Hobbyists who build small radio-controlled vehicles want a ready-to-drive 3D printed tracked chassis for a desk or living-room floor. It runs on two tracks, steers by them alone and carries whatever the owner puts on top: a camera, a sensor or a model superstructure. Each one is printed to order for a single customer, about 10 a year.

The owner drives it from a phone or handset, charges it from an ordinary USB-C supply without opening it, and switches it off by hand, also without opening it. Owners mend it at a table with small hand tools and a soldering iron, so a local break in the running gear should need only a small spare. People lean on it, knock it against furniture and block its tracks.

The maker is a one-person 3D printing workshop with one desktop filament printer. It has no moulding or metalworking machines. Anything else has to be ordered from outside in ones and twos.

| Need | Target or limit |
|---|---|
| Overall size | at most 200 x 130 x 50 mm |
| Mass without payload | at most 250 g |
| Payload on top | 100 g |
| Clear flat top | at least 100 x 45 mm |
| Speed on the level | about 0.2 m/s |
| With payload | climb 20 degrees, turn on the spot |
| Clearance under the hull | at least 6 mm |
| Running time | 2.5 h |
| Charging | USB-C, 5 V, within 5 h |
| Hand leaning on the top, on the centreline within 20 mm of the middle | 100 N |
| Sideways knock at the rim of any wheel | 30 N |
| Blocked track | no damage after one minute |
| Surroundings | indoors, dry, 5 to 35 °C |

# The design

**What the tracks must push**

I plan on the full 250 g plus the 100 g payload, so the weight is 0.35 x 9.81 = 3.43 N. Rolling drag I estimate at 13% of that, or 0.004 N m at each sprocket. A 20 degree slope adds 3.43 x sin 20 / 2 = 0.59 N a track. At an effective radius of 18.9 mm that makes 0.015 N m in all.

Turning on the spot is harder. The weight sits under the four wheels, 64.8 mm ahead of and behind the middle. With friction of 0.45 the hull resists with 0.45 x 3.43 x 0.0648 = 0.100 N m. Across a gauge of 94.4 mm that is 1.06 N a track, or 0.024 N m a sprocket with drag. This sizes the motor.

A 100 N hand, 20 mm off the middle, puts up to 33 N on each wheel at the loaded end.

**Two wheels a side, 129.6 mm apart**

Each track runs round one toothed wheel at either end. Road wheels between them would spread the weight and ease turning, but they add axles and bearings, and the torque is there without them.

The wheels stand twelve link pitches apart. The length limit would allow fourteen, but turning would then take 0.028 N m, too near the motor's steady 0.03. Eleven teeth bring the track's top to about 41 mm, just below the lid at 41.5, so a payload on low feet may overhang the tracks. Twelve teeth would put the tracks about 3 mm above the lid.

**Motors across the tail**

The common yellow plastic gearmotors weigh about 30 g each. Two of them would add 40 g, for which the mass limit leaves no room. Miniature metal gearmotors weigh about 10 g. At 6 V and 100 rpm, one turn moves 11 x 10.8 = 118.8 mm of track, which is 0.198 m/s. They give 0.03 N m steadily and 0.12 stalled.

They lie end to end across the tail. With their faces at the hull's inner walls, the 10 mm shafts would stop 6.7 mm short of the wheels. So each gearbox reaches out into a pod on the hull's side, inside the track loop. This also leaves 20.4 mm between the motor cans, enough to draw one motor inward until its shaft is free.

**Keeping the hand's weight off the gearbox**

A wheel pushed onto the end of the 10 mm motor shaft would load it 7.6 mm outside the gearbox face. With that overhang the front plate would carry more than the full 33 N, and it is only 1.5 mm thick.

Instead the wheel sits on a stainless hub that turns in a flanged bronze bush in the pod. The bush's outer end takes 33 x 8.3 / 3.6 = 76 N, of the 500 N it can bear. The hub's D-shaped bore slides on the motor shaft and takes only torque. The motor has 0.2 mm of play on each side in its pocket, so shaft and bush don't fight. A collar and an E-clip hold the hub endways with 0.25 mm of float.

**The front axle sets the tension**

Thirty-five printed pitches add up their errors. The idler axle therefore runs in a block that slides 3 mm each way on the hull's side, which takes up 6 mm of track, or 0.17 mm a link.

A sprung idler would adjust itself. But in reverse the pull passes round the idler, and a stalled motor loads it with 2 x 6.35 = 12.7 N. The spring would have to press harder than that all the time. Two clamped M3 screws do the job.

The axle is 2.97 mm stainless steel. The 30 N knock acts 16 mm from its centre, giving 480 N mm and 187 MPa, against a minimum yield of 190 MPa for annealed 303 bar. That leaves nothing for the sharp corner at the collar, so the order must name cold-drawn bar, which it doesn't yet.

**Seventy links**

A one-piece flexible band has fewer parts, but one tear scraps it. Separate links let the owner replace a single one. Each is 13 mm wide and 3 mm thick, with a tongue that fits the next link's fork and a window for the tooth. At 21.5 mm the links and their pins would weigh 17 g more, for which the mass limit leaves no room.

Filament of 1.75 mm as a hinge pin would leave barely 0.6 mm of plastic above and below it. Steel pins of 1.2 mm leave 0.75 mm or more, except at the holes' chamfered mouths. A knurl at one end is melted into the fork, and the same heat frees it.

**Two shells, with the top left clear**

The tub carries every component, and the lid has no wires. A hook holds the lid's tail and two countersunk M3 screws hold it further forward, so the 120 x 52.6 mm flat stays clear. Four corner screws would need posts where the motors and battery lie.

Walls are 2.4 mm. The floor and the middle of the tub's sides are 1.6 mm. At 2.4 mm they would add 8 g if printed solid, or about 3 g with the roof's layers and infill, which would leave only 1 g in hand. Between the axles the hand bends the tub with 100 x 129.6 / 4 = 3240 N mm, which makes at most 25 MPa beside the charging notch.

The roof prints with four closed 0.2 mm layers on each face and, like the thick parts of the tub, 20% infill inside three outlines. If 60 mm of the lid's length shares the hand's load over a 56 mm span, the stress is 1400 / 55 = 25 MPa, about half of what PLA stands.

**Power and leads**

I estimate an average draw of 2.5 W. One 1000 mAh cell would last 3.7 x 0.85 / 2.5 = 1.3 h, so I use two in series for 2.5 h. The pack lies across the front and balances the motors.

One board carries the radio, motor driver, regulators and charger. Its USB-C socket is flush in the left wall, between the upper and lower runs of the track. The power switch hangs under the board, with its lever in a recess of the floor. Charging at 0.3 A takes 3.3 h plus the final taper, about 4 h.

A stalled motor turns 6 V x 0.4 A = 2.4 W into heat. The controller cuts it after 1 s and rests it for 10 s, which averages 0.22 W.

The motor leads run in two grooves under the motor clamp and plug into the board. The battery's four leads pass between the lid posts to their own plug.

**What ten a year asks of the shapes**

The shop's own rigid plastic pieces are printed, and the foam pad over the battery is laser-cut. The hull and clamps are PLA, which is stiff and prints cleanly; it softens some 20 °C above the warmest room allowed. Wheels, links and axle blocks are tougher PETG, laid flat so that the main loads run along the layers. Bush seats and hinge holes are sized afterwards in jigs. Hubs and axles are turned with journal and spigot in one chucking, so that the wheels run true.

**Assembly and repair**

1. Melt the threaded inserts into the tub, and the hubs and axles into the wheels.
2. Fit the axle blocks, bushes, wheels and clips.
3. Slide in the motors and screw down their clamp.
4. Fit the board and plug in the motors.
5. Pin the tracks, close them with the blocks slid back, then set a slight sag.
6. Fit the battery and its clamp, plug it in, and hook on the lid.

A motor comes out after the lid and one clamp, with its track still on. Links, wheels, axles and axle blocks are small spares. A motor pod is part of the tub, so a broken one misses the brief until the pods become separate pieces.

**Check against the brief**

| Target | Verdict |
|---|---|
| Size | met: 171 x 107 x 41.5 mm of 200 x 130 x 50, and 174 mm long with the axle blocks fully forward |
| Mass | not shown: the sum, partly estimated, leaves only 4 g of the 250 in hand: 114 g for all that isn't printed, 4 for leads and the board's components, 49 for the tub, 33 for the lid, 25 for the links and 21 for the other prints make 246 g; to be weighed before release, and any excess taken off the prints. With 21.5 mm links and solid 2.4 mm floor and sides it would be 271 g |
| Payload 100 g | included in all torque figures; to be tested |
| Flat top | met: 120 x 52.6 mm, where 100 x 45 is asked |
| Speed | 0.198 m/s at rated speed; to be tested loaded |
| Slope, turn on the spot | 0.015 and 0.024 of 0.03 N m; grip to be tested: the slope needs a friction of tan 20° = 0.36, and links that slip need a softer face |
| Clearance | met: 8 mm as drawn and 7.4 with the rims down on flat links, against at least 6 |
| Running time | 2.5 h estimated, with nothing in hand; the average draw has to be measured at 2.5 W or less |
| Charging | about 4 h; to be tested |
| 100 N hand | to be tested; the wheel rim is the tightest piece, near 30 MPa, and the thin floor and sides may cost stiffness |
| 30 N knock | to be tested; one spoke alone would see 44 MPa, near PETG's limit, and the shallow joint between wheel and axle needs proving too; both must be worked out first, and spokes or wheel hub thickened if they fall short |
| Blocked track | to be tested with the control software |
| Surroundings | not shown at 35 °C: the motors' steady heat in their PLA pods must be worked out against the 20 °C in hand; not for a hot car |

Some weak spots stay open, and the customer has still to be asked about them. The lower run has no support between the wheels, so a sharp edge can push it up. Carpet may grip more than I assume and stop a turn on the spot, the more so as narrow links sink deeper into it. Above a friction of 0.58 the turn takes more than the steady 0.03 N m, and would need a stronger motor. Track tension needs resetting by hand as the hinges wear. Nothing is sealed, so fluff can still reach the running gear.

design.py (build123d, millimetres) builds the pieces and their assembly, and ends with product, the parts list, where each made piece names the folder of its shop programs. Its other words: bodies: what moves as one, the first standing still; joins: how the copies of a body hold; joints: a tree, each at 0 in the pose drawn; loops: pins that close a linkage; couples: gears, screws, belts and cables; rolls: how it runs on the floor; cables: drawn only; order: each copy with the way it comes from, and how far; show: about six seconds of the product at work; along: threaded on before the wire is fixed; carries: the load of its use; yearly: how many are made in a year; spec: the ratings, loads, sizes and flows of such a product; turn: leaves its place by turning; drives: what moves each axis; tools: tool points with their payload. Part 1 of 2:

FILE: design.py
"""Printed radio-controlled tracked chassis. X runs forward, Y to the left, Z up."""

import math

from build123d import *


# Hull
HULL_L, HULL_W = 145, 61
FLAT_L = 120  # flat top of the lid
TOP_Z, NOSE_HIGH, SEAM_Z, NOSE_LOW = 41.5, 33, 26, 15
LID_CHAMFER = 4.2
SEAM_BREAK = 0.3  # edges of both shells at the seam
FLOOR_Z, FLOOR_L, FLOOR_CHAMFER = 8, 131, 1.5  # underside
WALL = 2.4
THIN, THIN_FROM, THIN_TO = 1.6, -54, 35  # the tub's floor, and its sides between motors and battery: 8 g lighter than solid 2.4
LIP_T, LIP_H, LIP_FROM, LIP_RAMP = 1, 2, -52, 1.5  # lip on the tub's sides and nose
PLAY, LEAD_IN = 0.3, 0.3  # between printed faces that push together
HOOK_W, HOOK_T, HOOK_Z, HOOK_BARB = 10, 2.4, 23, 1.5  # holds the lid's tail down
LID_SCREW_X, LID_SCREW_GAP = 26.5, 26.5
POST_D, POST_Z = 9, 35
INSERT_D, INSERT_L, INSERT_HOLE_L = 4, 6, 7
LID_SCREW_L, LID_SCREW_HEAD, LID_SCREW_LAND, M3_HOLE = 12, 5.6, 0.2, 3.4  # ISO 7046 M3

# Track
PITCH, RUN = 10.8, 12
LINK_W, LINK_T, BAR_L = 13, 3, 5.6
FORK_W, TONGUE_W, HINGE_PLAY = LINK_W, 6.6, 0.3
WINDOW_L, WINDOW_W, WINDOW_X = 3.8, 5.4, 5.1  # its middle from the tongue's pin
FOLD = 110  # a free hinge folds so far each way
PIN_D, PIN_L = 1.2, FORK_W  # flush with both cheeks
PIN_HOLE, PIN_KNURL_D, PIN_KNURL_L = 1.25, 1.35, 2.5  # the shank slides through the cheeks; the knurl is melted into the outer one
PIN_RUN = 1.5  # hole in the tongue, off centre by its play so that a taut track has the wheels' pitch
TRACK_GAUGE = 94.4

# Wheel
TEETH, SPOKES = 11, 5
WHEEL_W, RIM_D, RIM_T, SPOKE_W, HUB_D = 4.8, 33.7, 1.8, 2.2, 7
TOOTH_H, TOOTH_ROOT, TOOTH_TIP = 3.1, 3.3, 2
TOOTH_TIP_W = 2.3  # across the track: the teeth taper inside the windows, and catch a link that arrives up to 1.5 off line
WHEEL_HOLE, WHEEL_HOLE_L = 4.5, 3.8  # blind, from the inner face
SPIGOT_D, SPIGOT_L = 4.54, 3.4  # end of hub or axle as turned; its knurl raises it by 0.3
FRONT_X = 65.5
FIRST_TOOTH = {-1: (3, 0), 1: (0, 10)}

# Gearmotor N20, 6 V, 100 rpm, which gives 0.2 m/s, and 1.6 N steady or 6.3 N stalled on each track
MOTOR_W, MOTOR_H, MOTOR_GEARS, MOTOR_CAN, MOTOR_TAB = 12, 10, 9, 15, 3
SHAFT_D, SHAFT_FLAT, SHAFT_L = 3, 2.5, 10
MOTOR_BOSS_D, MOTOR_BOSS_H, MOTOR_SCREW_GAP, MOTOR_TAB_GAP = 4, 0.8, 9, 8
MOTOR_RPM, MOTOR_RATED, MOTOR_STALL = 100, 0.03, 0.12

# Motor pods at the tail. Each sprocket's hub runs in a bush, which takes the wheel's load and thrust: 33 N from a hand on the lid is 76 N
# on the bush's outer edge, of the 500 N that it bears. The gearmotor rides on its shaft in the hub, and its pocket takes only its torque
POD_WALL, POD_HAUNCH, CRADLE_L, MOTOR_PLAY = 2, 2, 8, 0.2
POD_SHOULDER, MOTOR_BOSS_HOLE, CLIP_SLOT_L, CLIP_SLOT_W, BUSH_PROUD = 1, 5.5, 2.7, 12.4, 0.2
HUB_BUSH = dict(bore=6, d=10, length=6, flange_d=14, flange_t=2, edge=0.3)
HUB_CLIP = dict(groove=5, groove_w=0.75, d=11, t=0.7, mouth=4.11)  # DIN 6799 5
HUB_JOURNAL, HUB_COLLAR_D, HUB_COLLAR_L, HUB_TAIL, END_FLOAT, SHAFT_PLAY = 5.98, 9, 1, 1.4, 0.1, 0.06
HUB_RELIEF = 3.1  # in the spigot, where the broach runs out

# Clamp that shuts both motors into their pods and holds their leads
MOTOR_CLAMP_FROM, MOTOR_CLAMP_TO, MOTOR_CLAMP_W, HOOK_NOTCH_L = -67, -48.5, 36, 7
LUG_L, LUG_T, LUG_H = 6, 1.6, 2.4
SADDLE_L, SADDLE_W, SADDLE_SCREW_GAP, LEAD_Y = 8, 22, 6.5, 7

# Axle blocks, flush with the nose
BLOCK_H, BLOCK_SPAN = 11, 80
# They slide on the tub's sides to tension the tracks
BLOCK_TAIL, BLOCK_SCREWS_AT, TENSION = 31, (11, 24), 3  # behind the axle, and the travel each way
BLOCK_SCREW_L, WASHER_T, LEDGE = 16, 0.5, 1.5
CHANNEL_W, CHANNEL_DEPTH = 9.6, 4.2  # for the inner flange and the clip
AXLE_BUSH, BUSH_LEAD_IN = dict(bore=3, d=6, length=4, flange_d=9, flange_t=1.5, edge=0.2), 0.4
AXLE_D, AXLE_COLLAR_L, AXLE_TAIL, CHAMFER = 2.97, 3, 1, 0.3  # the tail is its length behind the clip
AXLE_CLIP = dict(groove=2.3, groove_w=0.7, d=6, t=0.6, mouth=1.94)  # DIN 6799 2.3

# Battery of two 803040 cells
BATTERY_L, BATTERY_W, BATTERY_H, BATTERY_X = 43, 31, 17, 48
FENCE_T, FENCE_H, FENCE_L, CHEEK_L, BATTERY_PLAY = 1.6, 8, 36, 23, 0.5
CLAMP_W, CLAMP_T = 14, 2.4
PAD_L, PAD_T, PAD_R, PAD_SQUEEZE = 36, 4, 2, 1.2

# Control board
BOARD_L, BOARD_W, BOARD_T, BOARD_R, BOARD_X = 66, 46, 1.6, 2, -13
BOARD_HOLES = (58, 38)
BOSS_D, PILOT_D, PILOT_L, SCREW_HOLE = 6, 1.8, 8, 2.4  # for tapping screws 2.2
SWITCH_L, SWITCH_W, SWITCH_H, SWITCH_PINS, SWITCH_HOLE = 12.7, 6.9, 8, 4.7, 1.6
LEVER_L, LEVER_W, LEVER_H, SWITCH_TRAVEL = 4, 3, 4, 4
SWITCH_AT = (14, -15)  # on the board
WELL_L, WELL_W, WELL_H, WELL_ROOF = 14, 8, 2.9, 1.2  # finger recess under the floor
PH = dict(pins=2, pitch=2, length=5.9, width=4.5, height=6, off=0.55, hole=0.75, pin=0.5)  # JST PH, for the motors
XH = dict(pins=4, pitch=2.5, length=12.4, width=5.75, height=7, off=0.5, hole=0.95, pin=0.64)  # JST XH, for the battery
SOCKET_WALL, SOCKET_FLOOR, SOCKET_TAIL, PLUG_PROUD, CONTACT_GRIP = 0.6, 1.5, 3.4, 2, 0.04
MOTOR_SOCKETS = [(-24, -7, 90), (-24, 7, 90)]  # x, y and turn on the board: right, left
BATTERY_SOCKET = (28, 0, 90)
MOTOR_LEAD, BATTERY_LEAD = 1.2, 1.4  # 26 and 22 AWG

# Charging port, flush in the left wall between the runs of the track, with a lamp each side: on, and charging
PORT_AT, TAB_L, TAB_R, TAB_PLAY, PORT_WALL = 17, 20, 1, 0.2, 1  # the socket stands on a tab of the board, which lies in a pocket of the wall
LAMP_GAP, LAMP_HOLE, LAMP_H = 15.4, 1.6, 0.8
USB_W, USB_H, USB_L, USB_MOUTH, USB_TONGUE = 8.94, 3.26, 6.8, (8.34, 2.56, 6.2), (6.69, 0.7, 4.45)  # USB Type-C receptacle
USB_LEG_GAP, USB_LEGS_AT, USB_LEG, USB_SLOT = 8.64, (2.6, 6.4), (0.3, 0.8, 1), (1.2, 0.6)  # its legs, behind the mouth

# Worked out
STEP = 360 / TEETH
PITCH_R = PITCH / 2 / math.sin(math.radians(STEP / 2))
LEAN = STEP / 4  # the topmost pin on a wheel stands so far off the upright
LINKS = 2 * RUN + TEETH
REAR_X = FRONT_X - RUN * PITCH
AXLE_Z = PITCH_R * math.cos(math.radians(STEP / 2 - LEAN)) + LINK_T / 2
INNER_Y, FLOOR_TOP = HULL_W / 2 - WALL, FLOOR_Z + THIN
WHEEL_Y = TRACK_GAUGE / 2 - WHEEL_W / 2  # inner face
POD_Y = WHEEL_Y - HUB_COLLAR_L - END_FLOAT - HUB_BUSH["flange_t"]
SEAT_L = HUB_BUSH["length"] - HUB_BUSH["flange_t"] - BUSH_PROUD
MOTOR_Y = POD_Y - SEAT_L - CLIP_SLOT_L - POD_SHOULDER  # the gearbox's face
CAN_END_Y = MOTOR_Y - MOTOR_GEARS - MOTOR_CAN
HUB_GROOVE_AT = HUB_COLLAR_L + HUB_BUSH["length"] + 2 * END_FLOAT  # from the wheel
HUB_L = HUB_GROOVE_AT + HUB_CLIP["groove_w"] + HUB_TAIL
HUB_BORE, HUB_FLAT = SHAFT_D + SHAFT_PLAY, SHAFT_FLAT - SHAFT_D / 2 + SHAFT_PLAY / 2
SADDLE_X, SADDLE_TOP = MOTOR_CLAMP_TO - SADDLE_L / 2, AXLE_Z + MOTOR_H / 2 + MOTOR_PLAY
BLOCK_T = (BLOCK_SPAN - HULL_W) / 2
CHANNEL_Y = HULL_W / 2 + CHANNEL_DEPTH
CLIP_Y = CHANNEL_Y - AXLE_BUSH["flange_t"] - END_FLOAT
GROOVE_AT = WHEEL_Y - CLIP_Y  # from the wheel
AXLE_L = GROOVE_AT + AXLE_CLIP["groove_w"] + AXLE_TAIL
BAY_Y = BATTERY_L / 2 + BATTERY_PLAY
CLAMP_BOSS_D = INNER_Y - PLAY - BAY_Y
CLAMP_SCREW_GAP = 2 * BAY_Y + CLAMP_BOSS_D
CLAMP_Z = FLOOR_TOP + BATTERY_H + PAD_T - PAD_SQUEEZE
BOARD_Z = FLOOR_Z + WELL_H + WELL_ROOF + PLAY + SWITCH_H
BOARD_TOP = BOARD_Z + BOARD_T
SWITCH_X, SWITCH_Y = BOARD_X + SWITCH_AT[0], SWITCH_AT[1]
PORT_X, TAB_Y = BOARD_X + PORT_AT, HULL_W / 2 - PORT_WALL - TAB_PLAY
SIDES = (-1, 1)  # right, left
LID_SCREWS = [(LID_SCREW_X, side * LID_SCREW_GAP / 2) for side in SIDES]
CLAMP_SCREWS = [(BATTERY_X, side * CLAMP_SCREW_GAP / 2) for side in SIDES]
SADDLE_SCREWS = [(SADDLE_X, side * SADDLE_SCREW_GAP / 2) for side in SIDES]
BLOCK_SCREWS = [(FRONT_X - behind, side) for side in SIDES for behind in BLOCK_SCREWS_AT]
BOARD_SCREWS = [(BOARD_X + end * BOARD_HOLES[0] / 2, side * BOARD_HOLES[1] / 2) for end in SIDES for side in SIDES]
UP = (Align.CENTER, Align.CENTER, Align.MIN)
DOWN = (Align.CENTER, Align.CENTER, Align.MAX)


def outward(x, y, side):
    """A frame on the axle at x, y from the middle, whose z points out of that side and whose x points forward."""
    return Location(Plane((x, side * y, AXLE_Z), x_dir=(1, 0, 0), z_dir=(0, side, 0)))


def hull_body(inset=0):
    """The faceted hull as one solid, or the room that lies inset inside it."""
    half = [(FLOOR_L / 2, FLOOR_Z), (HULL_L / 2, NOSE_LOW), (HULL_L / 2, NOSE_HIGH), (FLAT_L / 2, TOP_Z)]
    with BuildPart() as hull:
        with BuildSketch(Plane.XZ):
            Polygon(*half, *[(-x, z) for x, z in reversed(half)], align=None)
        extrude(amount=HULL_W / 2, both=True)
        flanks = hull.faces().filter_by(Axis.Y).edges()
        chamfer([edge for edge in flanks if edge.center().Z > NOSE_HIGH], LID_CHAMFER)
        chamfer(hull.edges().filter_by(Axis.X).group_by(Axis.Z)[0], FLOOR_CHAMFER)
        if inset:
            offset(amount=-inset, kind=Kind.INTERSECTION)
    return hull.part


def shell_body(keep):
    """The hull above or below the seam, still solid, with its edge broken there."""
    hull = hull_body()
    with BuildPart() as shell:
        add(hull)
        split(bisect_by=Plane.XY.offset(SEAM_Z), keep=keep)
        chamfer([edge for edge in shell.edges() if abs(edge.center().Z - SEAM_Z) < 0.01], SEAM_BREAK)
    return shell.part


def barb(play=0):
    """Section of the barb on the lid's hook; with play, of its groove in the tub. Both flanks print at 45 degrees."""
    root = -HULL_L / 2 + WALL + PLAY
    tip, land = root - HOOK_BARB - play, 0.2 + play / 2
    rise = land + root - tip
    with BuildSketch(Plane.XZ) as section:
        Polygon((root, HOOK_Z - rise), (root, HOOK_Z + rise), (tip, HOOK_Z + land), (tip, HOOK_Z - land), align=None)
    return section.sketch


def lip_body(play=0):
    """The tub's lip; with play, the lid's rebate for it. Its rear ends are ramps, down which the lid slides back onto its hook."""
    with BuildPart() as lip:
        with BuildSketch(Plane.XY.offset(SEAM_Z)):
            Rectangle(HULL_L - 2 * (WALL - LIP_T - play), 2 * (INNER_Y + LIP_T + play))
            Rectangle(HULL_L - 2 * (WALL + play), 2 * (INNER_Y - play), mode=Mode.SUBTRACT)
        extrude(amount=LIP_H + play)
        if not play:
            chamfer(lip.edges().group_by(Axis.Z)[-1], LEAD_IN)
        split(bisect_by=Plane((LIP_FROM - play, 0, SEAM_Z), z_dir=(LIP_H, 0, -LIP_RAMP)))
    return lip.part


def pod_section(wall=0):
    """The room for an N20 gearbox, or with wall the pod round it. The haunches shorten the bridge under its roof."""
    half_w, half_h = MOTOR_W / 2 + MOTOR_PLAY, MOTOR_H / 2 + MOTOR_PLAY
    half = [(half_w, -half_h), (half_w, half_h), (half_w - POD_HAUNCH, half_h + POD_HAUNCH)]
    with BuildSketch() as section:
        Polygon(*half, *[(-x, z) for x, z in reversed(half)], align=None)
        if wall:
            offset(amount=wall, kind=Kind.INTERSECTION)
    return Plane.XZ * Pos(REAR_X, AXLE_Z) * section.sketch


def make_tub():
    shell, room, lip, groove = shell_body(Keep.BOTTOM), Pos(0, 0, THIN - WALL) * hull_body(WALL), lip_body(), barb(PLAY)
    pod, pocket, pocket_w = pod_section(POD_WALL), pod_section(), MOTOR_W + 2 * MOTOR_PLAY
    with BuildPart() as tub:
        add(shell)
        add(room, mode=Mode.SUBTRACT)
        add(lip)
        extrude(groove, amount=HOOK_W / 2 + 0.5, both=True, mode=Mode.SUBTRACT)

        # Thin sides amidships, at full thickness again below the board's tab
        with BuildSketch(Plane.YZ.offset(THIN_FROM)):
            y, z, cut = INNER_Y, BOARD_Z - 1, WALL - THIN
            Polygon((y - 1, FLOOR_TOP), (y + cut, FLOOR_TOP), (y + cut, z - cut), (y, z), (y - 1, z), align=None)
            mirror(about=Plane.YZ)
        extrude(amount=THIN_TO - THIN_FROM, dir=(1, 0, 0), mode=Mode.SUBTRACT)

        # Ledges that the axle blocks slide on
        with BuildSketch(Plane.YZ.offset(FRONT_X - BLOCK_TAIL - TENSION)):
            y, z = HULL_W / 2, AXLE_Z - BLOCK_H / 2
            Polygon((y, z - 2 * LEDGE), (y + LEDGE, z - LEDGE), (y + LEDGE, z), (y, z), align=None)
            mirror(about=Plane.YZ)
        extrude(amount=BLOCK_TAIL, dir=(1, 0, 0))

        # Motor pods, each with a cradle inside and a roof outside the lid's wall
        for side in SIDES:
            extrude(Pos(0, side * POD_Y, 0) * pod, amount=POD_Y - HULL_W / 2 + SEAM_BREAK, dir=(0, -side, 0))
            with BuildSketch(Plane.XZ.offset(-side * (INNER_Y - CRADLE_L / 2))):
                back, front = -HULL_L / 2 + WALL, REAR_X + pocket_w / 2 + POD_WALL
                Polygon((-FLOOR_L / 2, FLOOR_TOP - 1), (front, FLOOR_TOP - 1), (front, AXLE_Z), (back, AXLE_Z), (back, NOSE_LOW), align=None)
            extrude(amount=CRADLE_L / 2, both=True)
        with Locations((REAR_X, 0, SEAM_Z)):
            Box(pocket_w + 2 * POD_WALL, HULL_W + 2 * SEAM_BREAK, TOP_Z, align=UP, mode=Mode.SUBTRACT)
        extrude(pocket, amount=MOTOR_Y, both=True, mode=Mode.SUBTRACT)
        with Locations(*[outward(REAR_X, POD_Y, side) for side in SIDES]):  # the bush's seat, and the way for the motor's shaft
            Cylinder(HUB_BUSH["d"] / 2, SEAT_L, align=DOWN, mode=Mode.SUBTRACT)
            Cone(HUB_BUSH["d"] / 2, HUB_BUSH["d"] / 2 + BUSH_LEAD_IN, BUSH_LEAD_IN, align=DOWN, mode=Mode.SUBTRACT)
            Cylinder(MOTOR_BOSS_HOLE / 2, POD_Y - MOTOR_Y, align=DOWN, mode=Mode.SUBTRACT)
        with Locations(*[outward(REAR_X, POD_Y - SEAT_L, side) for side in SIDES]):  # upright slot for the hub's clip, with room for it to spread as it goes on
            Box(CLIP_SLOT_W, TOP_Z, CLIP_SLOT_L, align=DOWN, mode=Mode.SUBTRACT)

        # Battery bay: two fences, and two cheeks that also take the axle blocks' inserts
        with Locations((BATTERY_X, 0, FLOOR_TOP)):
            with GridLocations(BATTERY_W + 2 * BATTERY_PLAY + FENCE_T, 0, 2, 1):
                Box(FENCE_T, FENCE_L, FENCE_H, align=UP)
            with GridLocations(0, BAY_Y + INNER_Y, 1, 2):
                Box(CHEEK_L, INNER_Y - BAY_Y, SEAM_Z - FLOOR_TOP, align=UP)

        # Saddle for the motor clamp, with a groove for each pair of leads
        with Locations((SADDLE_X, 0, FLOOR_TOP)):
            Box(SADDLE_L, SADDLE_W, SADDLE_TOP - FLOOR_TOP, align=UP)
        with Locations(*[(SADDLE_X, side * LEAD_Y, SADDLE_TOP) for side in SIDES]):
            Box(SADDLE_L, 2 * MOTOR_LEAD + PLAY, MOTOR_LEAD, align=DOWN, mode=Mode.SUBTRACT)

        # Posts and bosses
        with Locations(*[(x, y, FLOOR_TOP) for x, y in LID_SCREWS]):
            Cylinder(POST_D / 2, POST_Z - FLOOR_TOP, align=UP)
        with Locations(*[Pos(x, y, POST_Z) for x, y in LID_SCREWS], *[outward(x, HULL_W / 2, side) for x, side in BLOCK_SCREWS]):
            Cylinder(INSERT_D / 2, INSERT_HOLE_L, align=DOWN, mode=Mode.SUBTRACT)
            Cone(INSERT_D / 2, INSERT_D / 2 + LEAD_IN, LEAD_IN, align=DOWN, mode=Mode.SUBTRACT)
        with Locations(*[(x, y, FLOOR_TOP) for x, y in BOARD_SCREWS]):
            Cylinder(BOSS_D / 2, BOARD_Z - FLOOR_TOP, align=UP)
        with Locations(*[(x, y, SEAM_Z) for x, y in CLAMP_SCREWS]):
            Cylinder(CLAMP_BOSS_D / 2, CLAMP_Z - SEAM_Z, align=UP)
        with Locations(*[(x, y, BOARD_Z) for x, y in BOARD_SCREWS], *[(x, y, CLAMP_Z) for x, y in CLAMP_SCREWS], *[(x, y, SADDLE_TOP) for x, y in SADDLE_SCREWS]):
            Cylinder(PILOT_D / 2, PILOT_L, align=DOWN, mode=Mode.SUBTRACT)
            Cone(PILOT_D / 2, PILOT_D / 2 + LEAD_IN, LEAD_IN, align=DOWN, mode=Mode.SUBTRACT)

        # Charging port: a pocket for the board's tab, a notch for the socket, which the lid closes, and a window for each lamp
        with Locations((PORT_X, HULL_W / 2 - PORT_WALL, BOARD_Z)):
            Box(TAB_L + 2 * PLAY, WALL, TOP_Z, align=(Align.CENTER, Align.MAX, Align.MIN), mode=Mode.SUBTRACT)
        with Locations((PORT_X, HULL_W / 2, BOARD_TOP - PLAY)):
            Box(USB_W + 2 * PLAY, 2 * WALL, TOP_Z, align=UP, mode=Mode.SUBTRACT)
        with BuildSketch(Plane.XZ.offset(-HULL_W / 2)):
            with Locations(*[(PORT_X + end * LAMP_GAP / 2, BOARD_TOP + LAMP_H) for end in SIDES]):
                Circle(LAMP_HOLE / 2)
        extrude(amount=PORT_WALL, mode=Mode.SUBTRACT)

        # The switch lever lies in a recess under the floor
        with Locations((SWITCH_X, SWITCH_Y, FLOOR_TOP)):
            Box(WELL_L + 2 * WALL, WELL_W + 2 * WALL, WELL_H + WELL_ROOF - THIN, align=UP)
            Box(LEVER_L + SWITCH_TRAVEL + 1, LEVER_W + 1, 2 * WELL_H, mode=Mode.SUBTRACT)
        with BuildSketch(Plane((SWITCH_X, SWITCH_Y, FLOOR_Z + WELL_H))):
            Rectangle(WELL_L, WELL_W)
        extrude(amount=-WELL_H, taper=-40, mode=Mode.SUBTRACT)
    return tub.part


def make_lid():
    shell, room, mid_wall, rebate, tooth = shell_body(Keep.TOP), hull_body(WALL), hull_body(WALL / 2), lip_body(PLAY), barb()
    with BuildPart() as lid:
        add(shell)
        add(room, mode=Mode.SUBTRACT)
        add(rebate, mode=Mode.SUBTRACT)

        # Hook at the tail
        with BuildPart():
            with Locations((-HULL_L / 2 + WALL, 0, SEAM_Z + PLAY)):
                Box(HOOK_T + PLAY, HOOK_W, TOP_Z - SEAM_Z, align=(Align.MIN, Align.CENTER, Align.MIN))
            with Locations((-HULL_L / 2 + WALL + PLAY, 0, HOOK_Z - 2)):
                Box(HOOK_T, HOOK_W, TOP_Z - HOOK_Z, align=(Align.MIN, Align.CENTER, Align.MIN))
            add(mid_wall, mode=Mode.INTERSECT)
        extrude(tooth, amount=HOOK_W / 2, both=True)

        with Locations(*[(x, y, POST_Z) for x, y in LID_SCREWS]):
            Cylinder(POST_D / 2, TOP_Z - WALL - POST_Z, align=UP)
        with Locations(*[(x, y, TOP_Z) for x, y in LID_SCREWS]):
            CounterSinkHole(M3_HOLE / 2, LID_SCREW_HEAD / 2 + LID_SCREW_LAND, TOP_Z - POST_Z, 90)
    return lid.part


def make_track_link():
    """The tongue's pin is the y axis, the fork's lies a pitch along x."""
    with BuildPart() as link:
        with Locations((PITCH / 2, 0, 0)):
            Box(BAR_L, LINK_W, LINK_T)
        with BuildSketch(Plane.XZ):  # tongue
            SlotCenterPoint((PITCH / 4, 0), (0, 0), LINK_T)
            with Locations(((PIN_RUN - PIN_D) / 2, 0)):
                Circle(PIN_RUN / 2, mode=Mode.SUBTRACT)
        extrude(amount=TONGUE_W / 2, both=True)
        with BuildSketch(Plane.XZ):  # fork
            SlotCenterPoint((PITCH * 3 / 4, 0), (PITCH, 0), LINK_T)
            with Locations((PITCH, 0)):
                Circle(PIN_HOLE / 2, mode=Mode.SUBTRACT)
        extrude(amount=FORK_W / 2, both=True)
        with Locations((PITCH, 0, 0)):
            Box(PITCH - BAR_L, TONGUE_W + 2 * HINGE_PLAY, LINK_T, mode=Mode.SUBTRACT)
        with Locations((WINDOW_X, 0, 0)):
            Box(WINDOW_L, WINDOW_W, LINK_T, mode=Mode.SUBTRACT)
        chamfer([edge for edge in link.edges().filter_by(GeomType.CIRCLE) if edge.is_closed], LEAD_IN)  # mouths of the pin holes
    return link.part


def make_wheel():
    """Sprocket and idler. z points away from the hull; a spoke and a tooth lie on +x."""
    rim = RIM_D / 2
    with BuildPart() as tooth:
        with BuildSketch(Plane.YZ.offset(math.sqrt(rim**2 - (TOOTH_ROOT / 2) ** 2))):
            Rectangle(TOOTH_ROOT, WHEEL_W)
        with BuildSketch(Plane.YZ.offset(rim + TOOTH_H)):
            Rectangle(TOOTH_TIP, TOOTH_TIP_W)
        loft(ruled=True)
    with BuildPart() as wheel:
        with BuildSketch():
            Circle(rim)
            Circle(rim - RIM_T, mode=Mode.SUBTRACT)
            Circle(HUB_D / 2)
            with PolarLocations(0, SPOKES):
                Rectangle(rim - RIM_T / 2, SPOKE_W, align=(Align.MIN, Align.CENTER))
        extrude(amount=WHEEL_W / 2, both=True)
        with PolarLocations(0, TEETH):
            add(tooth)
        with Locations((0, 0, -WHEEL_W / 2)):
            Cylinder(WHEEL_HOLE / 2, WHEEL_HOLE_L, align=UP, mode=Mode.SUBTRACT)
    return wheel.part


def stub_axle(collar_d, collar_l, journal_d, length, groove_at, clip):
    """A wheel seats on its collar at z = 0, and the spigot is melted into it. The journal runs between the collar and a clip."""
    with BuildPart() as axle:
        Cylinder(collar_d / 2, collar_l, align=DOWN)
        chamfer(axle.edges().group_by(Axis.Z)[0], CHAMFER)
        Cylinder(SPIGOT_D / 2, SPIGOT_L, align=UP)
        Cylinder(journal_d / 2, length, align=DOWN)
        ends = axle.edges().group_by(Axis.Z)
        chamfer(ends[0] + ends[-1], CHAMFER)
        with BuildSketch(Plane.XY.offset(-groove_at)):
            Circle(journal_d)
            Circle(clip["groove"] / 2, mode=Mode.SUBTRACT)
        extrude(amount=-clip["groove_w"], mode=Mode.SUBTRACT)
    return axle.part


def make_sprocket_hub():
    # Its bore slides on the N20's 3 mm D shaft, with the flat at +y
    axle = stub_axle(HUB_COLLAR_D, HUB_COLLAR_L, HUB_JOURNAL, HUB_L, HUB_GROOVE_AT, HUB_CLIP)
    with BuildPart() as hub:
        add(axle)
        with BuildSketch():
            Circle(HUB_BORE / 2)
            split(bisect_by=Plane.XZ.offset(-HUB_FLAT))
        extrude(amount=-HUB_L, mode=Mode.SUBTRACT)
        Cylinder(HUB_RELIEF / 2, SPIGOT_L, align=UP, mode=Mode.SUBTRACT)
        with Locations((0, 0, -HUB_L)):
            Cone(HUB_BORE / 2 + CHAMFER, 0, HUB_BORE / 2 + CHAMFER, align=UP, mode=Mode.SUBTRACT)
    return hub.part


def make_idler_axle():
    # Stub axle that runs in two bushes
    return stub_axle(HUB_D, AXLE_COLLAR_L, AXLE_D, AXLE_L, GROOVE_AT, AXLE_CLIP)


def make_axle_block():
    """The axle is the z axis, the hull's side z = 0. Turned over, it serves the other side."""
    nose = HULL_L / 2 - FRONT_X
    with BuildPart() as block:
        with BuildSketch():
            with Locations(((nose - BLOCK_TAIL) / 2, 0)):
                Rectangle(nose + BLOCK_TAIL, BLOCK_H)
            with Locations(*[(-behind, 0) for behind in BLOCK_SCREWS_AT]):
                SlotCenterToCenter(2 * TENSION, M3_HOLE, mode=Mode.SUBTRACT)
            Circle(AXLE_BUSH["d"] / 2, mode=Mode.SUBTRACT)
        extrude(amount=BLOCK_T)
        Box(CHANNEL_W, BLOCK_H, CHANNEL_DEPTH, align=UP, mode=Mode.SUBTRACT)
        chamfer([edge for edge in block.edges().filter_by(GeomType.CIRCLE) if edge.is_closed], BUSH_LEAD_IN)
    return block.part


def make_motor_clamp():
    # It lies over both motors and their leads, with a lug behind each can and a notch for the lid's hook
    with BuildPart() as clamp:
        with BuildSketch():
            with Locations(((MOTOR_CLAMP_FROM + MOTOR_CLAMP_TO) / 2 - REAR_X, 0)):
                RectangleRounded(MOTOR_CLAMP_TO - MOTOR_CLAMP_FROM, MOTOR_CLAMP_W, 2)
            with Locations((MOTOR_CLAMP_FROM - REAR_X, 0)):
                RectangleRounded(2 * HOOK_NOTCH_L, HOOK_W + 2, 1, mode=Mode.SUBTRACT)
            with Locations(*[(x - REAR_X, y) for x, y in SADDLE_SCREWS]):
                Circle(SCREW_HOLE / 2, mode=Mode.SUBTRACT)
        extrude(amount=CLAMP_T)
        with Locations((MOTOR_CLAMP_FROM + LUG_L / 2 - REAR_X, 0, 0)):
            with GridLocations(0, 2 * (CAN_END_Y - MOTOR_PLAY) - LUG_T, 1, 2):
                Box(LUG_L, LUG_T, LUG_H, align=DOWN)
        chamfer(clamp.edges().group_by(Axis.Z)[0].filter_by(Axis.X), LEAD_IN)
    return clamp.part


def make_battery_clamp():
    # A bar over the battery
    with BuildPart() as clamp:
        with BuildSketch():
            RectangleRounded(CLAMP_SCREW_GAP + CLAMP_BOSS_D, CLAMP_W, 2)
            with GridLocations(CLAMP_SCREW_GAP, 0, 2, 1):
                Circle(SCREW_HOLE / 2, mode=Mode.SUBTRACT)
        extrude(amount=CLAMP_T)
    return clamp.part


def make_battery_pad():
    # Foam under the clamp, which lets the cells swell
    with BuildPart() as pad:
        with BuildSketch():
            RectangleRounded(PAD_L, CLAMP_W, PAD_R)
        extrude(amount=PAD_T)
    return pad.part


def make_control_board():
    # Radio, regulators, motor driver and charger
    with BuildPart() as board:
        with BuildSketch() as outline:
            RectangleRounded(BOARD_L, BOARD_W, BOARD_R)
            with Locations((PORT_AT, 0)):
                Rectangle(TAB_L, TAB_Y, align=(Align.CENTER, Align.MIN))
            fillet([corner for corner in outline.vertices() if corner.Y > BOARD_W / 2 - 0.1 and abs(corner.X - PORT_AT) < TAB_L / 2 + 0.1], TAB_R)
            with Locations(*[(PORT_AT + end * USB_LEG_GAP / 2, HULL_W / 2 - behind) for end in SIDES for behind in USB_LEGS_AT]):
                SlotOverall(*USB_SLOT, rotation=90, mode=Mode.SUBTRACT)
            with GridLocations(*BOARD_HOLES, 2, 2):
                Circle(SCREW_HOLE / 2, mode=Mode.SUBTRACT)
            with Locations(SWITCH_AT):
                with GridLocations(SWITCH_PINS, 0, 3, 1):
                    Circle(SWITCH_HOLE / 2, mode=Mode.SUBTRACT)
            for kind, (x, y, turn) in [(PH, MOTOR_SOCKETS[0]), (PH, MOTOR_SOCKETS[1]), (XH, BATTERY_SOCKET)]:
                with Locations(Location((x, y), turn)):
                    with GridLocations(kind["pitch"], 0, kind["pins"], 1):
                        Circle(kind["hole"] / 2, mode=Mode.SUBTRACT)
        extrude(amount=BOARD_T)
    return board.part


# Bought parts


def make_gearmotor():
    """Its face lies on z = 0, the motor toward -z."""
    end = -MOTOR_GEARS - MOTOR_CAN
    with BuildPart() as motor:
        Box(MOTOR_W, MOTOR_H, 1.5, align=DOWN)  # front plate
        with Locations((0, 0, 1 - MOTOR_GEARS)):
            Box(MOTOR_W, MOTOR_H, 1, align=DOWN)
        with Locations((MOTOR_W / 2 - 1.1, 1.1 - MOTOR_H / 2, -0.5), (1.1 - MOTOR_W / 2, MOTOR_H / 2 - 1.1, -0.5)):
            Cylinder(1, MOTOR_GEARS - 1, align=DOWN)  # posts between the plates
        with Locations((-1.8, -1.8, 0.8 - MOTOR_GEARS)):
            Cylinder(2.9, 3.2, align=UP)  # a middle gear
        Cylinder(MOTOR_BOSS_D / 2, MOTOR_BOSS_H, align=UP)
        Cylinder(SHAFT_D / 2 + 0.03, 4, mode=Mode.SUBTRACT)
        with GridLocations(MOTOR_SCREW_GAP, 0, 2, 1):
            Cylinder(0.8, 4, mode=Mode.SUBTRACT)
        with BuildSketch(Plane.XY.offset(-MOTOR_GEARS)):
            Circle(MOTOR_W / 2)
            Rectangle(MOTOR_W + 1, MOTOR_H, mode=Mode.INTERSECT)
        extrude(amount=-MOTOR_CAN)
        with Locations((0, 0, end)):
            Cylinder(2.5, 1, align=DOWN)  # rear bearing
            with GridLocations(MOTOR_TAB_GAP, 0, 2, 1):
                Box(0.4, 1.8, MOTOR_TAB, align=DOWN)
    return motor.part


def make_gearmotor_shaft():
    with BuildPart() as shaft:
        with Locations((0, 0, -4.5)):
            Cylinder(SHAFT_D / 2, SHAFT_L + 4.5, align=UP)
        with Locations((0, SHAFT_FLAT - SHAFT_D / 2, MOTOR_BOSS_H + 0.2)):
            Box(SHAFT_D, SHAFT_D, SHAFT_L, align=(Align.CENTER, Align.MIN, Align.MIN), mode=Mode.SUBTRACT)
        with BuildSketch(Plane.XY.offset(-4.5)):  # last gear
            Circle(3.3)
            with PolarLocations(3.5, 22):
                Rectangle(0.9, 0.5)
        extrude(amount=2.8)
    return shaft.part


def make_motor_capacitor():
    with BuildPart() as capacitor:
        Cylinder(1.1, 4, rotation=(0, 90, 0))
        Cylinder(0.25, MOTOR_TAB_GAP - 0.4, rotation=(0, 90, 0))
    return capacitor.part


def flanged_bush(size):
    """Its flange seats on z = 0."""
    with BuildPart() as bush:
        with Locations((0, 0, size["flange_t"])):
            Cylinder(size["d"] / 2, size["length"], align=DOWN)
        Cylinder(size["flange_d"] / 2, size["flange_t"], align=UP)
        Hole(size["bore"] / 2)
        rims = bush.edges().filter_by(GeomType.CIRCLE).group_by(Axis.Z)
        chamfer(rims[0] + rims[-1], size["edge"])
    return bush.part


def make_bush():
    return flanged_bush(AXLE_BUSH)


def make_hub_bush():
    return flanged_bush(HUB_BUSH)


def e_clip(size):
    # Without the reliefs between its three lobes
    with BuildPart() as clip:
        with BuildSketch():
            Circle(size["d"] / 2)
            Circle(size["groove"] / 2, mode=Mode.SUBTRACT)
            Rectangle(size["d"], size["mouth"], align=(Align.MIN, Align.CENTER), mode=Mode.SUBTRACT)
        extrude(amount=size["t"])
    return clip.part


def make_axle_clip():
    return e_clip(AXLE_CLIP)


def make_hub_clip():
    return e_clip(HUB_CLIP)


def make_track_pin():
    # The knurl on its outer end is drawn plain, over its crests
    with BuildPart() as pin:
        Cylinder(PIN_D / 2, PIN_L, align=UP)
        Cylinder(PIN_KNURL_D / 2, PIN_KNURL_L, align=UP)
        ends = pin.edges().filter_by(GeomType.CIRCLE).group_by(Axis.Z)
        chamfer(ends[0] + ends[-1], 0.2)
    return pin.part


def make_insert():
    with BuildPart() as insert:
        Cylinder(INSERT_D / 2, INSERT_L, align=DOWN)
        Hole(1.5)
    return insert.part


def cross_recess(top, span, depth):
    with BuildPart() as recess:
        for plane in (Plane.XZ, Plane.YZ):
            with BuildSketch(plane):
                Polygon((-span / 2, top), (-span / 8, top - depth), (span / 8, top - depth), (span / 2, top), align=None)
            extrude(amount=span / 9, both=True)
    return recess.part


def pan_screw(d, length, head_d, head_h, point=0):
    recess = cross_recess(head_h, head_d * 0.55, head_h * 0.7)
    with BuildPart() as screw:
        Cylinder(head_d / 2, head_h, align=UP)
        fillet(screw.edges().sort_by(Axis.Z)[-1], head_h / 2)
        Cylinder(d / 2, length - point, align=DOWN)
        if point:
            with Locations((0, 0, -length)):
                Cone(0.2, d / 2, point, align=UP)
        add(recess, mode=Mode.SUBTRACT)
    return screw.part


def make_tapping_screw():
    return pan_screw(2.2, 8, 4.2, 1.8, point=1.8)


def make_lid_screw():
    """The top of its head lies on z = 0."""
    recess, cone = cross_recess(0, 3.2, 1.8), (LID_SCREW_HEAD - 3) / 2
    with BuildPart() as screw:
        Cylinder(1.5, LID_SCREW_L, align=DOWN)
        Cylinder(LID_SCREW_HEAD / 2, LID_SCREW_LAND, align=DOWN)
        with Locations((0, 0, -LID_SCREW_LAND)):
            Cone(1.5, LID_SCREW_HEAD / 2, cone, align=DOWN)
        add(recess, mode=Mode.SUBTRACT)
    return screw.part


def hex_recess(top, across, depth):
    with BuildPart() as recess:
        with BuildSketch(Plane.XY.offset(top)):
            RegularPolygon(across / 2, 6, major_radius=False)
        extrude(amount=-depth)
    return recess.part


def make_block_screw():
    head_r, head_h = 2.85, 1.65  # ISO 7380 M3
    recess = hex_recess(head_h, 2, 1.1)
    with BuildPart() as screw:
        with BuildSketch(Plane.XZ):
            with BuildLine():
                Polyline((head_r, 0.25), (head_r, 0), (0, 0), (0, head_h), (1.2, head_h))
                RadiusArc((1.2, head_h), (head_r, 0.25), 3.5)
            make_face()
        revolve(axis=Axis.Z)
        Cylinder(1.5, BLOCK_SCREW_L, align=DOWN)
        add(recess, mode=Mode.SUBTRACT)
    return screw.part


def make_washer():
    # Also the wave washer, which keeps the screw tight as the plastic settles; it is drawn flat
    with BuildPart() as washer:
        Cylinder(3.5, WASHER_T, align=UP)
        Hole(1.6)
    return washer.part


def make_charge_socket():
    """Its mouth lies on y = 0 and faces +y; it stands on z = 0."""
    mouth = Plane.XZ.shift_origin((0, 0, USB_H / 2))
    with BuildPart() as socket:
        with BuildSketch(mouth):
            SlotOverall(USB_W, USB_H)
        extrude(amount=USB_L)
        with Locations(*[(end * USB_LEG_GAP / 2, -behind, -USB_LEG[2]) for end in SIDES for behind in USB_LEGS_AT]):
            Box(*USB_LEG[:2], USB_LEG[2] + USB_H / 2, align=UP)
        with BuildSketch(mouth):
            SlotOverall(*USB_MOUTH[:2])
        extrude(amount=USB_MOUTH[2], mode=Mode.SUBTRACT)
        with BuildSketch(mouth.offset(USB_MOUTH[2])):
            Rectangle(*USB_TONGUE[:2])
        extrude(amount=-USB_TONGUE[2])
    return socket.part


def make_battery():
    with BuildPart() as battery:
        Box(BATTERY_W, BATTERY_L, BATTERY_H, align=UP)
        fillet(battery.edges(), 1.5)
    return battery.part


def make_switch():
    with BuildPart() as body:
        Box(SWITCH_L - 0.4, SWITCH_W - 0.4, SWITCH_H, align=UP)
        with Locations((0, 0, SWITCH_H)):
            Box(SWITCH_L, SWITCH_W, SWITCH_H - 0.8, align=DOWN)  # steel frame
            Box(LEVER_L + SWITCH_TRAVEL + 0.2, LEVER_W + 0.2, 2, mode=Mode.SUBTRACT)
        with GridLocations(SWITCH_PINS, 0, 3, 1):
            Box(1.2, 0.4, 3.2, align=DOWN)
    return body.part


def make_switch_lever():
    """At the -x end of its travel."""
    with BuildPart() as lever:
        with Locations((-SWITCH_TRAVEL / 2, 0, SWITCH_H - 0.95)):
            Box(LEVER_L, LEVER_W, LEVER_H + 0.95, align=UP)
    return lever.part


def plug_section(kind):
    """The plug's outline, with the rib that keys it."""
    with BuildSketch() as section:
        with Locations((0, -kind["off"])):
            Rectangle(kind["length"] - 2 * SOCKET_WALL, kind["width"] - 2 * SOCKET_WALL)
            Rectangle(kind["pitch"], kind["width"] / 2, align=(Align.CENTER, Align.MIN))
    return Pos(0, 0, SOCKET_FLOOR) * section.sketch


def jst_socket(kind):
    section = plug_section(kind)
    with BuildPart() as socket:
        with Locations((0, -kind["off"])):
            Box(kind["length"], kind["width"], kind["height"], align=UP)
        extrude(section, amount=kind["height"], mode=Mode.SUBTRACT)
        with Locations((0, 0, -SOCKET_TAIL)):
            with GridLocations(kind["pitch"], 0, kind["pins"], 1):
                Box(kind["pin"], kind["pin"], SOCKET_TAIL + kind["height"] - 1, align=UP)
    return socket.part


def jst_plug(kind):
    """As it sits in its socket."""
    section = plug_section(kind)
    with BuildPart() as plug:
        extrude(section, amount=kind["height"] - SOCKET_FLOOR)
        with Locations((0, -kind["off"], kind["height"])):
            Box(kind["length"], kind["width"], PLUG_PROUD, align=UP)
        with GridLocations(kind["pitch"], 0, kind["pins"], 1):
            Box(kind["pin"] - CONTACT_GRIP, kind["pin"] - CONTACT_GRIP, kind["height"] - 0.5, align=UP, mode=Mode.SUBTRACT)
    return plug.part


def make_motor_socket():
    return jst_socket(PH)


def make_motor_plug():
    return jst_plug(PH)


def make_battery_socket():
    return jst_socket(XH)


def make_battery_plug():
    return jst_plug(XH)


# Places


def pin_spots(side):
    """x and z of each link's tongue pin round the loop, from the front of the top run backward.
    The left track is the right one turned end for end."""
    under = TEETH // 2 + 1
    stations = [(FRONT_X - i * PITCH, 0) for i in range(RUN)] + [(REAR_X, k) for k in range(under)]
    stations += [(REAR_X + i * PITCH, under) for i in range(RUN)] + [(FRONT_X, k) for k in range(under, TEETH)]
    angles = [(x, math.radians(90 - LEAN + k * STEP)) for x, k in stations]
    spots = [(x + PITCH_R * math.cos(a), AXLE_Z + PITCH_R * math.sin(a)) for x, a in angles]
    return spots if side < 0 else [(FRONT_X + REAR_X - x, z) for x, z in spots]


def link_places(side):
    spots = pin_spots(side)
    ways = [(b[0] - a[0], b[1] - a[1]) for a, b in zip(spots, spots[1:] + spots[:1])]
    return [Location(Plane((x, side * TRACK_GAUGE / 2, z), x_dir=(dx, 0, dz), z_dir=(-side * dz, 0, side * dx))) for (x, z), (dx, dz) in zip(spots, ways)]


def wheel_turn(x, side):
    """Puts the wheel's first tooth into one of the windows."""
    window = STEP / 2 + math.degrees(math.atan((WINDOW_X - PITCH / 2) / (RIM_D + LINK_T) * 2))
    return Rot(0, 0, 90 - LEAN + window + FIRST_TOOTH[side][x == FRONT_X] * STEP + 180 * (side > 0))


def on_board(x, y, turn):
    return Location((BOARD_X + x, y, BOARD_TOP), (0, 0, turn))

TRACK = link_places(-1) + link_places(1)
SWITCH_PLACE = Location((SWITCH_X, SWITCH_Y, BOARD_Z), (0, 180, 0))  # lever down and forward: off
MOTOR_END_Y = CAN_END_Y - MOTOR_TAB

if __name__ == "__main__":
    link, pin, wheel, axle, bush, clip = make_track_link(), make_track_pin(), make_wheel(), make_idler_axle(), make_bush(), make_axle_clip()
    motor, shaft, capacitor = make_gearmotor(), make_gearmotor_shaft(), make_motor_capacitor()
    insert, lid_screw, tapping_screw = make_insert(), make_lid_screw(), make_tapping_screw()
    hub, hub_bush, hub_clip = make_sprocket_hub(), make_hub_bush(), make_hub_clip()
    block, block_screw, washer = make_axle_block(), make_block_screw(), make_washer()
    motor_socket, motor_plug = make_motor_socket(), make_motor_plug()
    assembly = Compound(children=[
        Location() * make_tub(),  # Tub-1
        Location() * make_lid(),  # Lid-1
        *[Pos(x, y, POST_Z) * insert for x, y in LID_SCREWS],  # Insert
        *[Pos(x, y, TOP_Z) * lid_screw for x, y in LID_SCREWS],  # Lid screw
        *[outward(REAR_X, MOTOR_Y, side) * motor for side in SIDES],  # Gearmotor
        *[outward(REAR_X, MOTOR_Y, side) * wheel_turn(REAR_X, side) * shaft for side in SIDES],  # Gearmotor shaft
        *[outward(REAR_X, MOTOR_END_Y + 0.7, side) * capacitor for side in SIDES],  # Motor capacitor
        Pos(REAR_X, 0, SADDLE_TOP) * make_motor_clamp(),  # Motor clamp-1
        *[outward(REAR_X, POD_Y, side) * hub_bush for side in SIDES],  # Hub bush
        *[outward(REAR_X, WHEEL_Y, side) * wheel_turn(REAR_X, side) * hub for side in SIDES],  # Sprocket hub
        *[outward(REAR_X, WHEEL_Y - HUB_GROOVE_AT - HUB_CLIP["t"], side) * Rot(0, 0, side * 90) * hub_clip for side in SIDES],  # Hub clip
        *[outward(FRONT_X, HULL_W / 2, side) * block for side in SIDES],  # Axle block
        *[outward(x, HULL_W / 2, side) * insert for x, side in BLOCK_SCREWS],  # Insert
        *[outward(x, BLOCK_SPAN / 2, side) * washer for x, side in BLOCK_SCREWS],  # Washer
        *[outward(x, BLOCK_SPAN / 2 + WASHER_T, side) * washer for x, side in BLOCK_SCREWS],  # Wave washer
        *[outward(x, BLOCK_SPAN / 2 + 2 * WASHER_T, side) * block_screw for x, side in BLOCK_SCREWS],  # Block screw
        *[outward(FRONT_X, BLOCK_SPAN / 2, side) * bush for side in SIDES],  # Bush
        *[outward(FRONT_X, -CHANNEL_Y, -side) * bush for side in SIDES],  # Bush
        *[outward(FRONT_X, WHEEL_Y, side) * axle for side in SIDES],  # Idler axle
        *[outward(FRONT_X, CLIP_Y - AXLE_CLIP["t"], side) * Rot(0, 0, side * 90) * clip for side in SIDES],  # Axle clip
        *[outward(x, TRACK_GAUGE / 2, side) * wheel_turn(x, side) * wheel for x in (REAR_X, FRONT_X) for side in SIDES],  # Wheel
        *[place * link for place in TRACK],  # Track link
        *[place * Location((PITCH, PIN_L / 2, 0), (90, 0, 0)) * pin for place in TRACK],  # Track pin
        Pos(BOARD_X, 0, BOARD_Z) * make_control_board(),  # Control board-1
        SWITCH_PLACE * make_switch(),  # Switch-1
        SWITCH_PLACE * make_switch_lever(),  # Switch lever-1
        *[on_board(*spot) * motor_socket for spot in MOTOR_SOCKETS],  # Motor socket
        *[on_board(*spot) * motor_plug for spot in MOTOR_SOCKETS],  # Motor plug
        on_board(*BATTERY_SOCKET) * make_battery_socket(),  # Battery socket-1
        on_board(*BATTERY_SOCKET) * make_battery_plug(),  # Battery plug-1
        *[Pos(x, y, BOARD_TOP) * tapping_screw for x, y in BOARD_SCREWS],  # Tapping screw
        Pos(PORT_X, HULL_W / 2, BOARD_TOP) * make_charge_socket(),  # Charge socket-1
        Pos(BATTERY_X, 0, FLOOR_TOP) * make_battery(),  # Battery-1
        Location((BATTERY_X, 0, CLAMP_Z - PAD_T), (0, 0, 90)) * make_battery_pad(),  # Battery pad-1
        Location((BATTERY_X, 0, CLAMP_Z), (0, 0, 90)) * make_battery_clamp(),  # Battery clamp-1
        *[Pos(x, y, CLAMP_Z + CLAMP_T) * tapping_screw for x, y in CLAMP_SCREWS],  # Tapping screw
        *[Pos(x, y, SADDLE_TOP + CLAMP_T) * tapping_screw for x, y in SADDLE_SCREWS],  # Tapping screw
    ])


def copies(name, first, last):
    return [f"{name}-{n}" for n in range(first, last + 1)]


def motor_lead(side, pole):
    """From one tab of a motor, forward under the clamp and wide of the lid's hook, through its groove, and over into its plug."""
    x, y, _ = MOTOR_SOCKETS[side > 0]
    top, plug_y = BOARD_TOP + PH["height"] + PLUG_PROUD, y - side * pole * PH["pitch"] / 2
    tab_x, groove_y, groove_z = REAR_X + pole * MOTOR_TAB_GAP / 2, side * (LEAD_Y - pole * MOTOR_LEAD / 2), SADDLE_TOP - MOTOR_LEAD / 2
    return {"d": MOTOR_LEAD, "finish": "red pvc" if side * pole < 0 else "black pvc", "through": [
        ["hull", [tab_x, side * (MOTOR_END_Y + 0.2), AXLE_Z + 0.9], [1, -side * 0.4 * (pole > 0), 1.6 if pole > 0 else 0.9]],
        ["hull", [SADDLE_X - SADDLE_L / 2 + 1, groove_y, groove_z], [1, 0, 0]],
        ["hull", [MOTOR_CLAMP_TO, groove_y, groove_z], [1, 0, 0]],
        ["hull", [BOARD_X + x - 7.7, (groove_y + plug_y) / 2, top - 0.5], [0, 0, 1]],
        ["hull", [BOARD_X + x - 3.9, plug_y, top + 3.9], [1, 0, 0]],
        ["hull", [BOARD_X + x, plug_y, top], [0, 0, -1]]]}


def battery_lead(n, colour):
    """From the pack, between the posts, down into pin n + 1 of its plug."""
    x, y, _ = BATTERY_SOCKET
    top, plug_y = BOARD_TOP + XH["height"] + PLUG_PROUD, y + (n - (XH["pins"] - 1) / 2) * XH["pitch"]
    pack_x, high = BATTERY_X - 9 - n * 1.5, top + 4.5
    return {"d": BATTERY_LEAD, "finish": f"{colour} pvc", "through": [
        ["hull", [pack_x, 18, FLOOR_TOP + BATTERY_H], [0, 0, 1]],
        ["hull", [pack_x, 11.5, high], [0, -1, 0]],
        ["hull", [LID_SCREW_X + 2, plug_y, high], [-1, 0, 0]],
        ["hull", [BOARD_X + x + 4.5, plug_y, high], [-1, 0, 0]],
        ["hull", [BOARD_X + x, plug_y, top], [0, 0, -1]]]}


NAMES = {-1: "right", 1: "left"}
SEATED = {-1: RUN + TEETH // 2, 1: 2 * RUN + TEETH // 2 + 1}  # the link that has just run onto each sprocket
CYCLE = 4  # pitches that it surely stays on its tooth


def number(side, i):
    """The copy number of link i of a track, and of the pin in its fork."""
    return (side > 0) * LINKS + i % LINKS + 1


def link_body(side, i):
    return f"{NAMES[side]} link {i % LINKS + 1}"


def hinge_name(side, i):
    return f"{NAMES[side]} hinge {i % LINKS + 1}"


def fold(side, i, pitches=0):
    """Degrees by which a track bends at the tongue of link i, once it has run so many pitches forward."""
    along = i % LINKS - LEAN / STEP + side * pitches
    wraps = [start + lap * LINKS for start in (RUN, 2 * RUN + TEETH / 2) for lap in (-1, 0, 1)]
    return STEP * sum(max(0, min(along + 0.5, start + TEETH / 2) - max(along - 0.5, start)) for start in wraps)


def hinge_line(side, i):
    x, z = pin_spots(side)[i % LINKS]
    return {"at": [x, side * TRACK_GAUGE / 2, z], "axis": [0, side, 0]}


def track_joints(side):
    first = SEATED[side]
    seat = {"name": f"{NAMES[side]} track", "type": "hinge", "on": "hull", "moves": link_body(side, first),
            "at": [REAR_X, side * TRACK_GAUGE / 2, AXLE_Z], "axis": [0, 1, 0], "range": [0, CYCLE * STEP], "limp": True}
    return [seat] + [{"name": hinge_name(side, i), "type": "hinge", "on": link_body(side, i - 1), "moves": link_body(side, i), **hinge_line(side, i),
                      "range": [-FOLD - fold(side, i), FOLD - fold(side, i)], "limp": True} for i in range(first + 1, first + LINKS)]


def track_pose(side, pitches):
    bends = {hinge_name(side, i): round(fold(side, i, pitches) - fold(side, i), 3) for i in range(SEATED[side] + 1, SEATED[side] + LINKS)}
    return {f"{NAMES[side]} track": round(pitches * STEP, 3), **bends}


def drive(moves):
    """Each move runs the right and the left track forward (1) or back (-1) at half speed, for so many cycles."""
    marks = [0, *[n / 2 + 0.25 for n in range(2 * CYCLE)], CYCLE]  # a link lies down or lifts off at each
    steps, done = [], dict.fromkeys(SIDES, 0)
    for ways in [dict(zip(SIDES, ways)) for *ways, cycles in moves for _ in range(cycles)]:
        for before, now in zip([0] + marks, marks):
            pitches = {side: done[side] + way * now for side, way in ways.items()}
            move = {"roll": round(sum(pitches.values()) / 2 * PITCH, 3)}
            for side, way in ways.items():
                move |= {f"{NAMES[side]} sprocket": round(pitches[side] * STEP, 3), **track_pose(side, now if way > 0 else CYCLE - now)}
            steps.append({"move": move, "seconds": round((now - before) / TEETH * 60 / (MOTOR_RPM / 2), 4), "steady": True})
        done = pitches
    return steps


def track_steps(side):
    """Link by link round the wheels, each pinned to the one before; the last pin closes the loop."""
    # The chain is really pinned together on the bench, and closed with the axle block slid back; the block is then set for a slight sag
    steps = []
    for i, place in enumerate(link_places(side)):
        steps.append({"put": [f"Track link-{number(side, i)}"], "from": [round(v, 4) for v in place.z_axis.direction], "travel": 8})
        pins = [i - 1] * (i > 0) + [i] * (i == LINKS - 1)
        steps += [{"put": [f"Track pin-{number(side, n)}"], "from": [0, side, 0], "travel": PIN_L + 6} for n in pins]
    return steps


GREY = "#c4c7c8 plastic"
GEARMOTOR = f"micro metal gear motor N20, 6 V, {MOTOR_RPM} rpm"
SWITCH = "slide switch SPDT, 12.7 x 6.9, 4 mm travel, lever 4"

product = {
    "name": "Printed RC tracked chassis",
    "yearly": 10,
    "pieces": {
        "Tub": {"folder": "tub", "material": "PLA", "finish": GREY},
        "Lid": {"folder": "lid", "material": "PLA", "finish": GREY},
        "Wheel": {"folder": "wheel", "material": "PETG", "finish": GREY},
        "Track link": {"folder": "track_link", "material": "PETG", "finish": GREY},
        "Battery clamp": {"folder": "battery_clamp", "material": "PLA", "finish": GREY},
        "Battery pad": {"folder": "battery_pad", "material": "foam", "finish": "black foam"},
        "Axle block": {"folder": "axle_block", "material": "PETG", "finish": GREY},
        "Motor clamp": {"folder": "motor_clamp", "material": "PLA", "finish": GREY},
        "Sprocket hub": {"folder": "sprocket_hub", "material": "stainless steel 303", "finish": "stainless steel"},
        "Idler axle": {"folder": "idler_axle", "material": "stainless steel 303", "finish": "stainless steel"},
        "Control board": {"folder": "control_board", "material": "FR4", "finish": "green plastic"},
        "Gearmotor": {"bought": GEARMOTOR, "material": "steel", "finish": "zinc steel", "grams": 8.5, "threads": [
            {"male": False, "d": 1.6, "pitch": 0.35, "from": [end * MOTOR_SCREW_GAP / 2, 0, 0], "to": [end * MOTOR_SCREW_GAP / 2, 0, -1.5]} for end in SIDES]},
        "Gearmotor shaft": {"bought": GEARMOTOR, "material": "steel", "finish": "steel", "grams": 1.5},
        "Motor capacitor": {"bought": "axial ceramic capacitor 100 nF 50 V", "material": "ceramic", "finish": "yellow plastic", "grams": 0.1},
        "Block screw": {"bought": "ISO7380 M3x16"},
        "Washer": {"bought": "ISO7089 M3"},
        "Wave washer": {"bought": "DIN137 M3"},
        "Bush": {"bought": "flanged sintered bush 3 x 6 x 4, flange 9 x 1.5", "material": "sintered bronze SINT-A50, oil-soaked", "finish": "bronze", "grams": 0.91},
        "Hub bush": {"bought": "flanged sintered bush 6 x 10 x 6, flange 14 x 2", "material": "sintered bronze SINT-A50, oil-soaked", "finish": "bronze", "grams": 2.99},
        "Axle clip": {"bought": "DIN6799 2.3"},
        "Hub clip": {"bought": "DIN6799 5"},
        "Track pin": {"bought": "knurled hinge pin 1.2 x 13, diamond knurl 1.35 x 2.5 at one end, for heat setting", "material": "steel", "finish": "blackened steel", "grams": 0.12},
        "Insert": {"bought": "INSERT M3x6"},
        "Lid screw": {"bought": "ISO 7046 M3x12 countersunk screw, cross recess", "material": "steel", "finish": "zinc steel", "grams": 0.7, "threads": [
            {"male": True, "d": 3, "pitch": 0.5, "from": [0, 0, -2], "to": [0, 0, -LID_SCREW_L]}]},
        "Tapping screw": {"bought": "TAPPING 2.2x8"},
        "Battery": {"bought": "lithium polymer battery pack 2S 803040, 7.4 V, 1000 mAh, 3 A, with protection board, balance lead and 10k thermistor", "material": "foil pouch, lithium polymer", "finish": "blue plastic", "grams": 42},
        "Switch": {"bought": SWITCH, "material": "zinc steel", "finish": "zinc steel", "grams": 1.54},
        "Switch lever": {"bought": SWITCH, "material": "pom", "finish": "black plastic", "grams": 0.3},
        "Motor socket": {"bought": "JST PH socket B2B-PH-K, 2 pins, 2 A", "material": "nylon, tinned brass", "finish": "white plastic", "grams": 0.2},
        "Motor plug": {"bought": "JST PH plug PHR-2 with crimp contacts, 2 A", "material": "nylon", "finish": "white plastic", "grams": 0.2},
        "Battery socket": {"bought": "JST XH socket B4B-XH-A, 4 pins, 3 A", "material": "nylon, tinned brass", "finish": "white plastic", "grams": 0.5},
        "Battery plug": {"bought": "JST XH plug XHP-4 with crimp contacts, 3 A", "material": "nylon", "finish": "white plastic", "grams": 0.5},
        "Charge socket": {"bought": "USB Type-C receptacle GCT USB4125, 6 pins, power only, 3 A", "material": "stainless steel", "finish": "stainless steel", "grams": 0.6},
    },
    "bodies": {
        "hull": ["Tub-1"],
        "right sprocket": ["Wheel-1", "Sprocket hub-1", "Hub clip-1", "Gearmotor shaft-1"],
        "left sprocket": ["Wheel-2", "Sprocket hub-2", "Hub clip-2", "Gearmotor shaft-2"],
        "right idler": ["Wheel-3", "Idler axle-1", "Axle clip-1"],
        "left idler": ["Wheel-4", "Idler axle-2", "Axle clip-2"],
        "switch lever": ["Switch lever-1"],
        **{link_body(side, i): [f"Track link-{number(side, i)}", f"Track pin-{number(side, i)}"] for side in SIDES for i in range(LINKS)},
    },
    "joins": [
        # Inserts, hubs and axles go in hot, so that the plastic flows into their knurls and isn't strained
        *[[name, "Tub-1", "press"] for name in copies("Insert", 1, 6)],
        *[[f"Wheel-{n}", f"Sprocket hub-{n}", "press"] for n in (1, 2)],
        *[[f"Wheel-{n + 2}", f"Idler axle-{n}", "press"] for n in (1, 2)],
        # The bushes are sold oversize, and their flanges are shut in between the axle's collar and its clip
        *[[f"Bush-{n + inner}", f"Axle block-{n}", "press"] for n in (1, 2) for inner in (0, 2)],
        *[[f"Hub bush-{n}", "Tub-1", "press"] for n in (1, 2)],
        *[[f"Motor capacitor-{n}", f"Gearmotor-{n}", "solder"] for n in (1, 2)],
        *[[name, "Control board-1", "solder"] for name in ("Switch-1", "Motor socket-1", "Motor socket-2", "Battery socket-1", "Charge socket-1")],
        # The plugs hold by their contacts and friction ramps, and pull out by hand
        *[[f"Motor plug-{n}", f"Motor socket-{n}", "press"] for n in (1, 2)],
        ["Battery plug-1", "Battery socket-1", "press"],
        ["Battery pad-1", "Battery clamp-1", "glue"],
        # Each pin slides in by hand as far as its knurl, and a flat tip at 220 C sinks it flush
        *[[f"Track pin-{n}", f"Track link-{n}", "press"] for n in range(1, 2 * LINKS + 1)],
    ],
    # Each axle block also slides 3 each way in its slots while its two screws are slack; it stands here as set and clamped
    "joints": [
        *[{"name": f"{name} {role}", "type": "hinge", "on": "hull", "moves": f"{name} {role}", "at": [x, side * TRACK_GAUGE / 2, AXLE_Z], "axis": [0, 1, 0]}
          for role, x in (("sprocket", REAR_X), ("idler", FRONT_X)) for side, name in NAMES.items()],
        {"name": "power", "type": "slide", "on": "hull", "moves": "switch lever", "at": [SWITCH_X, SWITCH_Y, BOARD_Z - SWITCH_H], "axis": [-1, 0, 0], "range": [0, SWITCH_TRAVEL]},
        *track_joints(-1),
        *track_joints(1),
    ],
    "loops": [{"between": [link_body(side, i - 1), link_body(side, i)], **hinge_line(side, i)} for side, i in SEATED.items()],
    "couples": [{"follows": f"{name} idler", "drive": f"{name} sprocket", "ratio": 1, "between": [f"Wheel-{n + 2}", f"Wheel-{n}"], "belt": f"Track link-{number(side, SEATED[side])}"}
                for n, (side, name) in enumerate(NAMES.items(), 1)],
    "rolls": {"along": [1, 0, 0], "wheels": []},  # it runs on its tracks: no wheel touches the floor
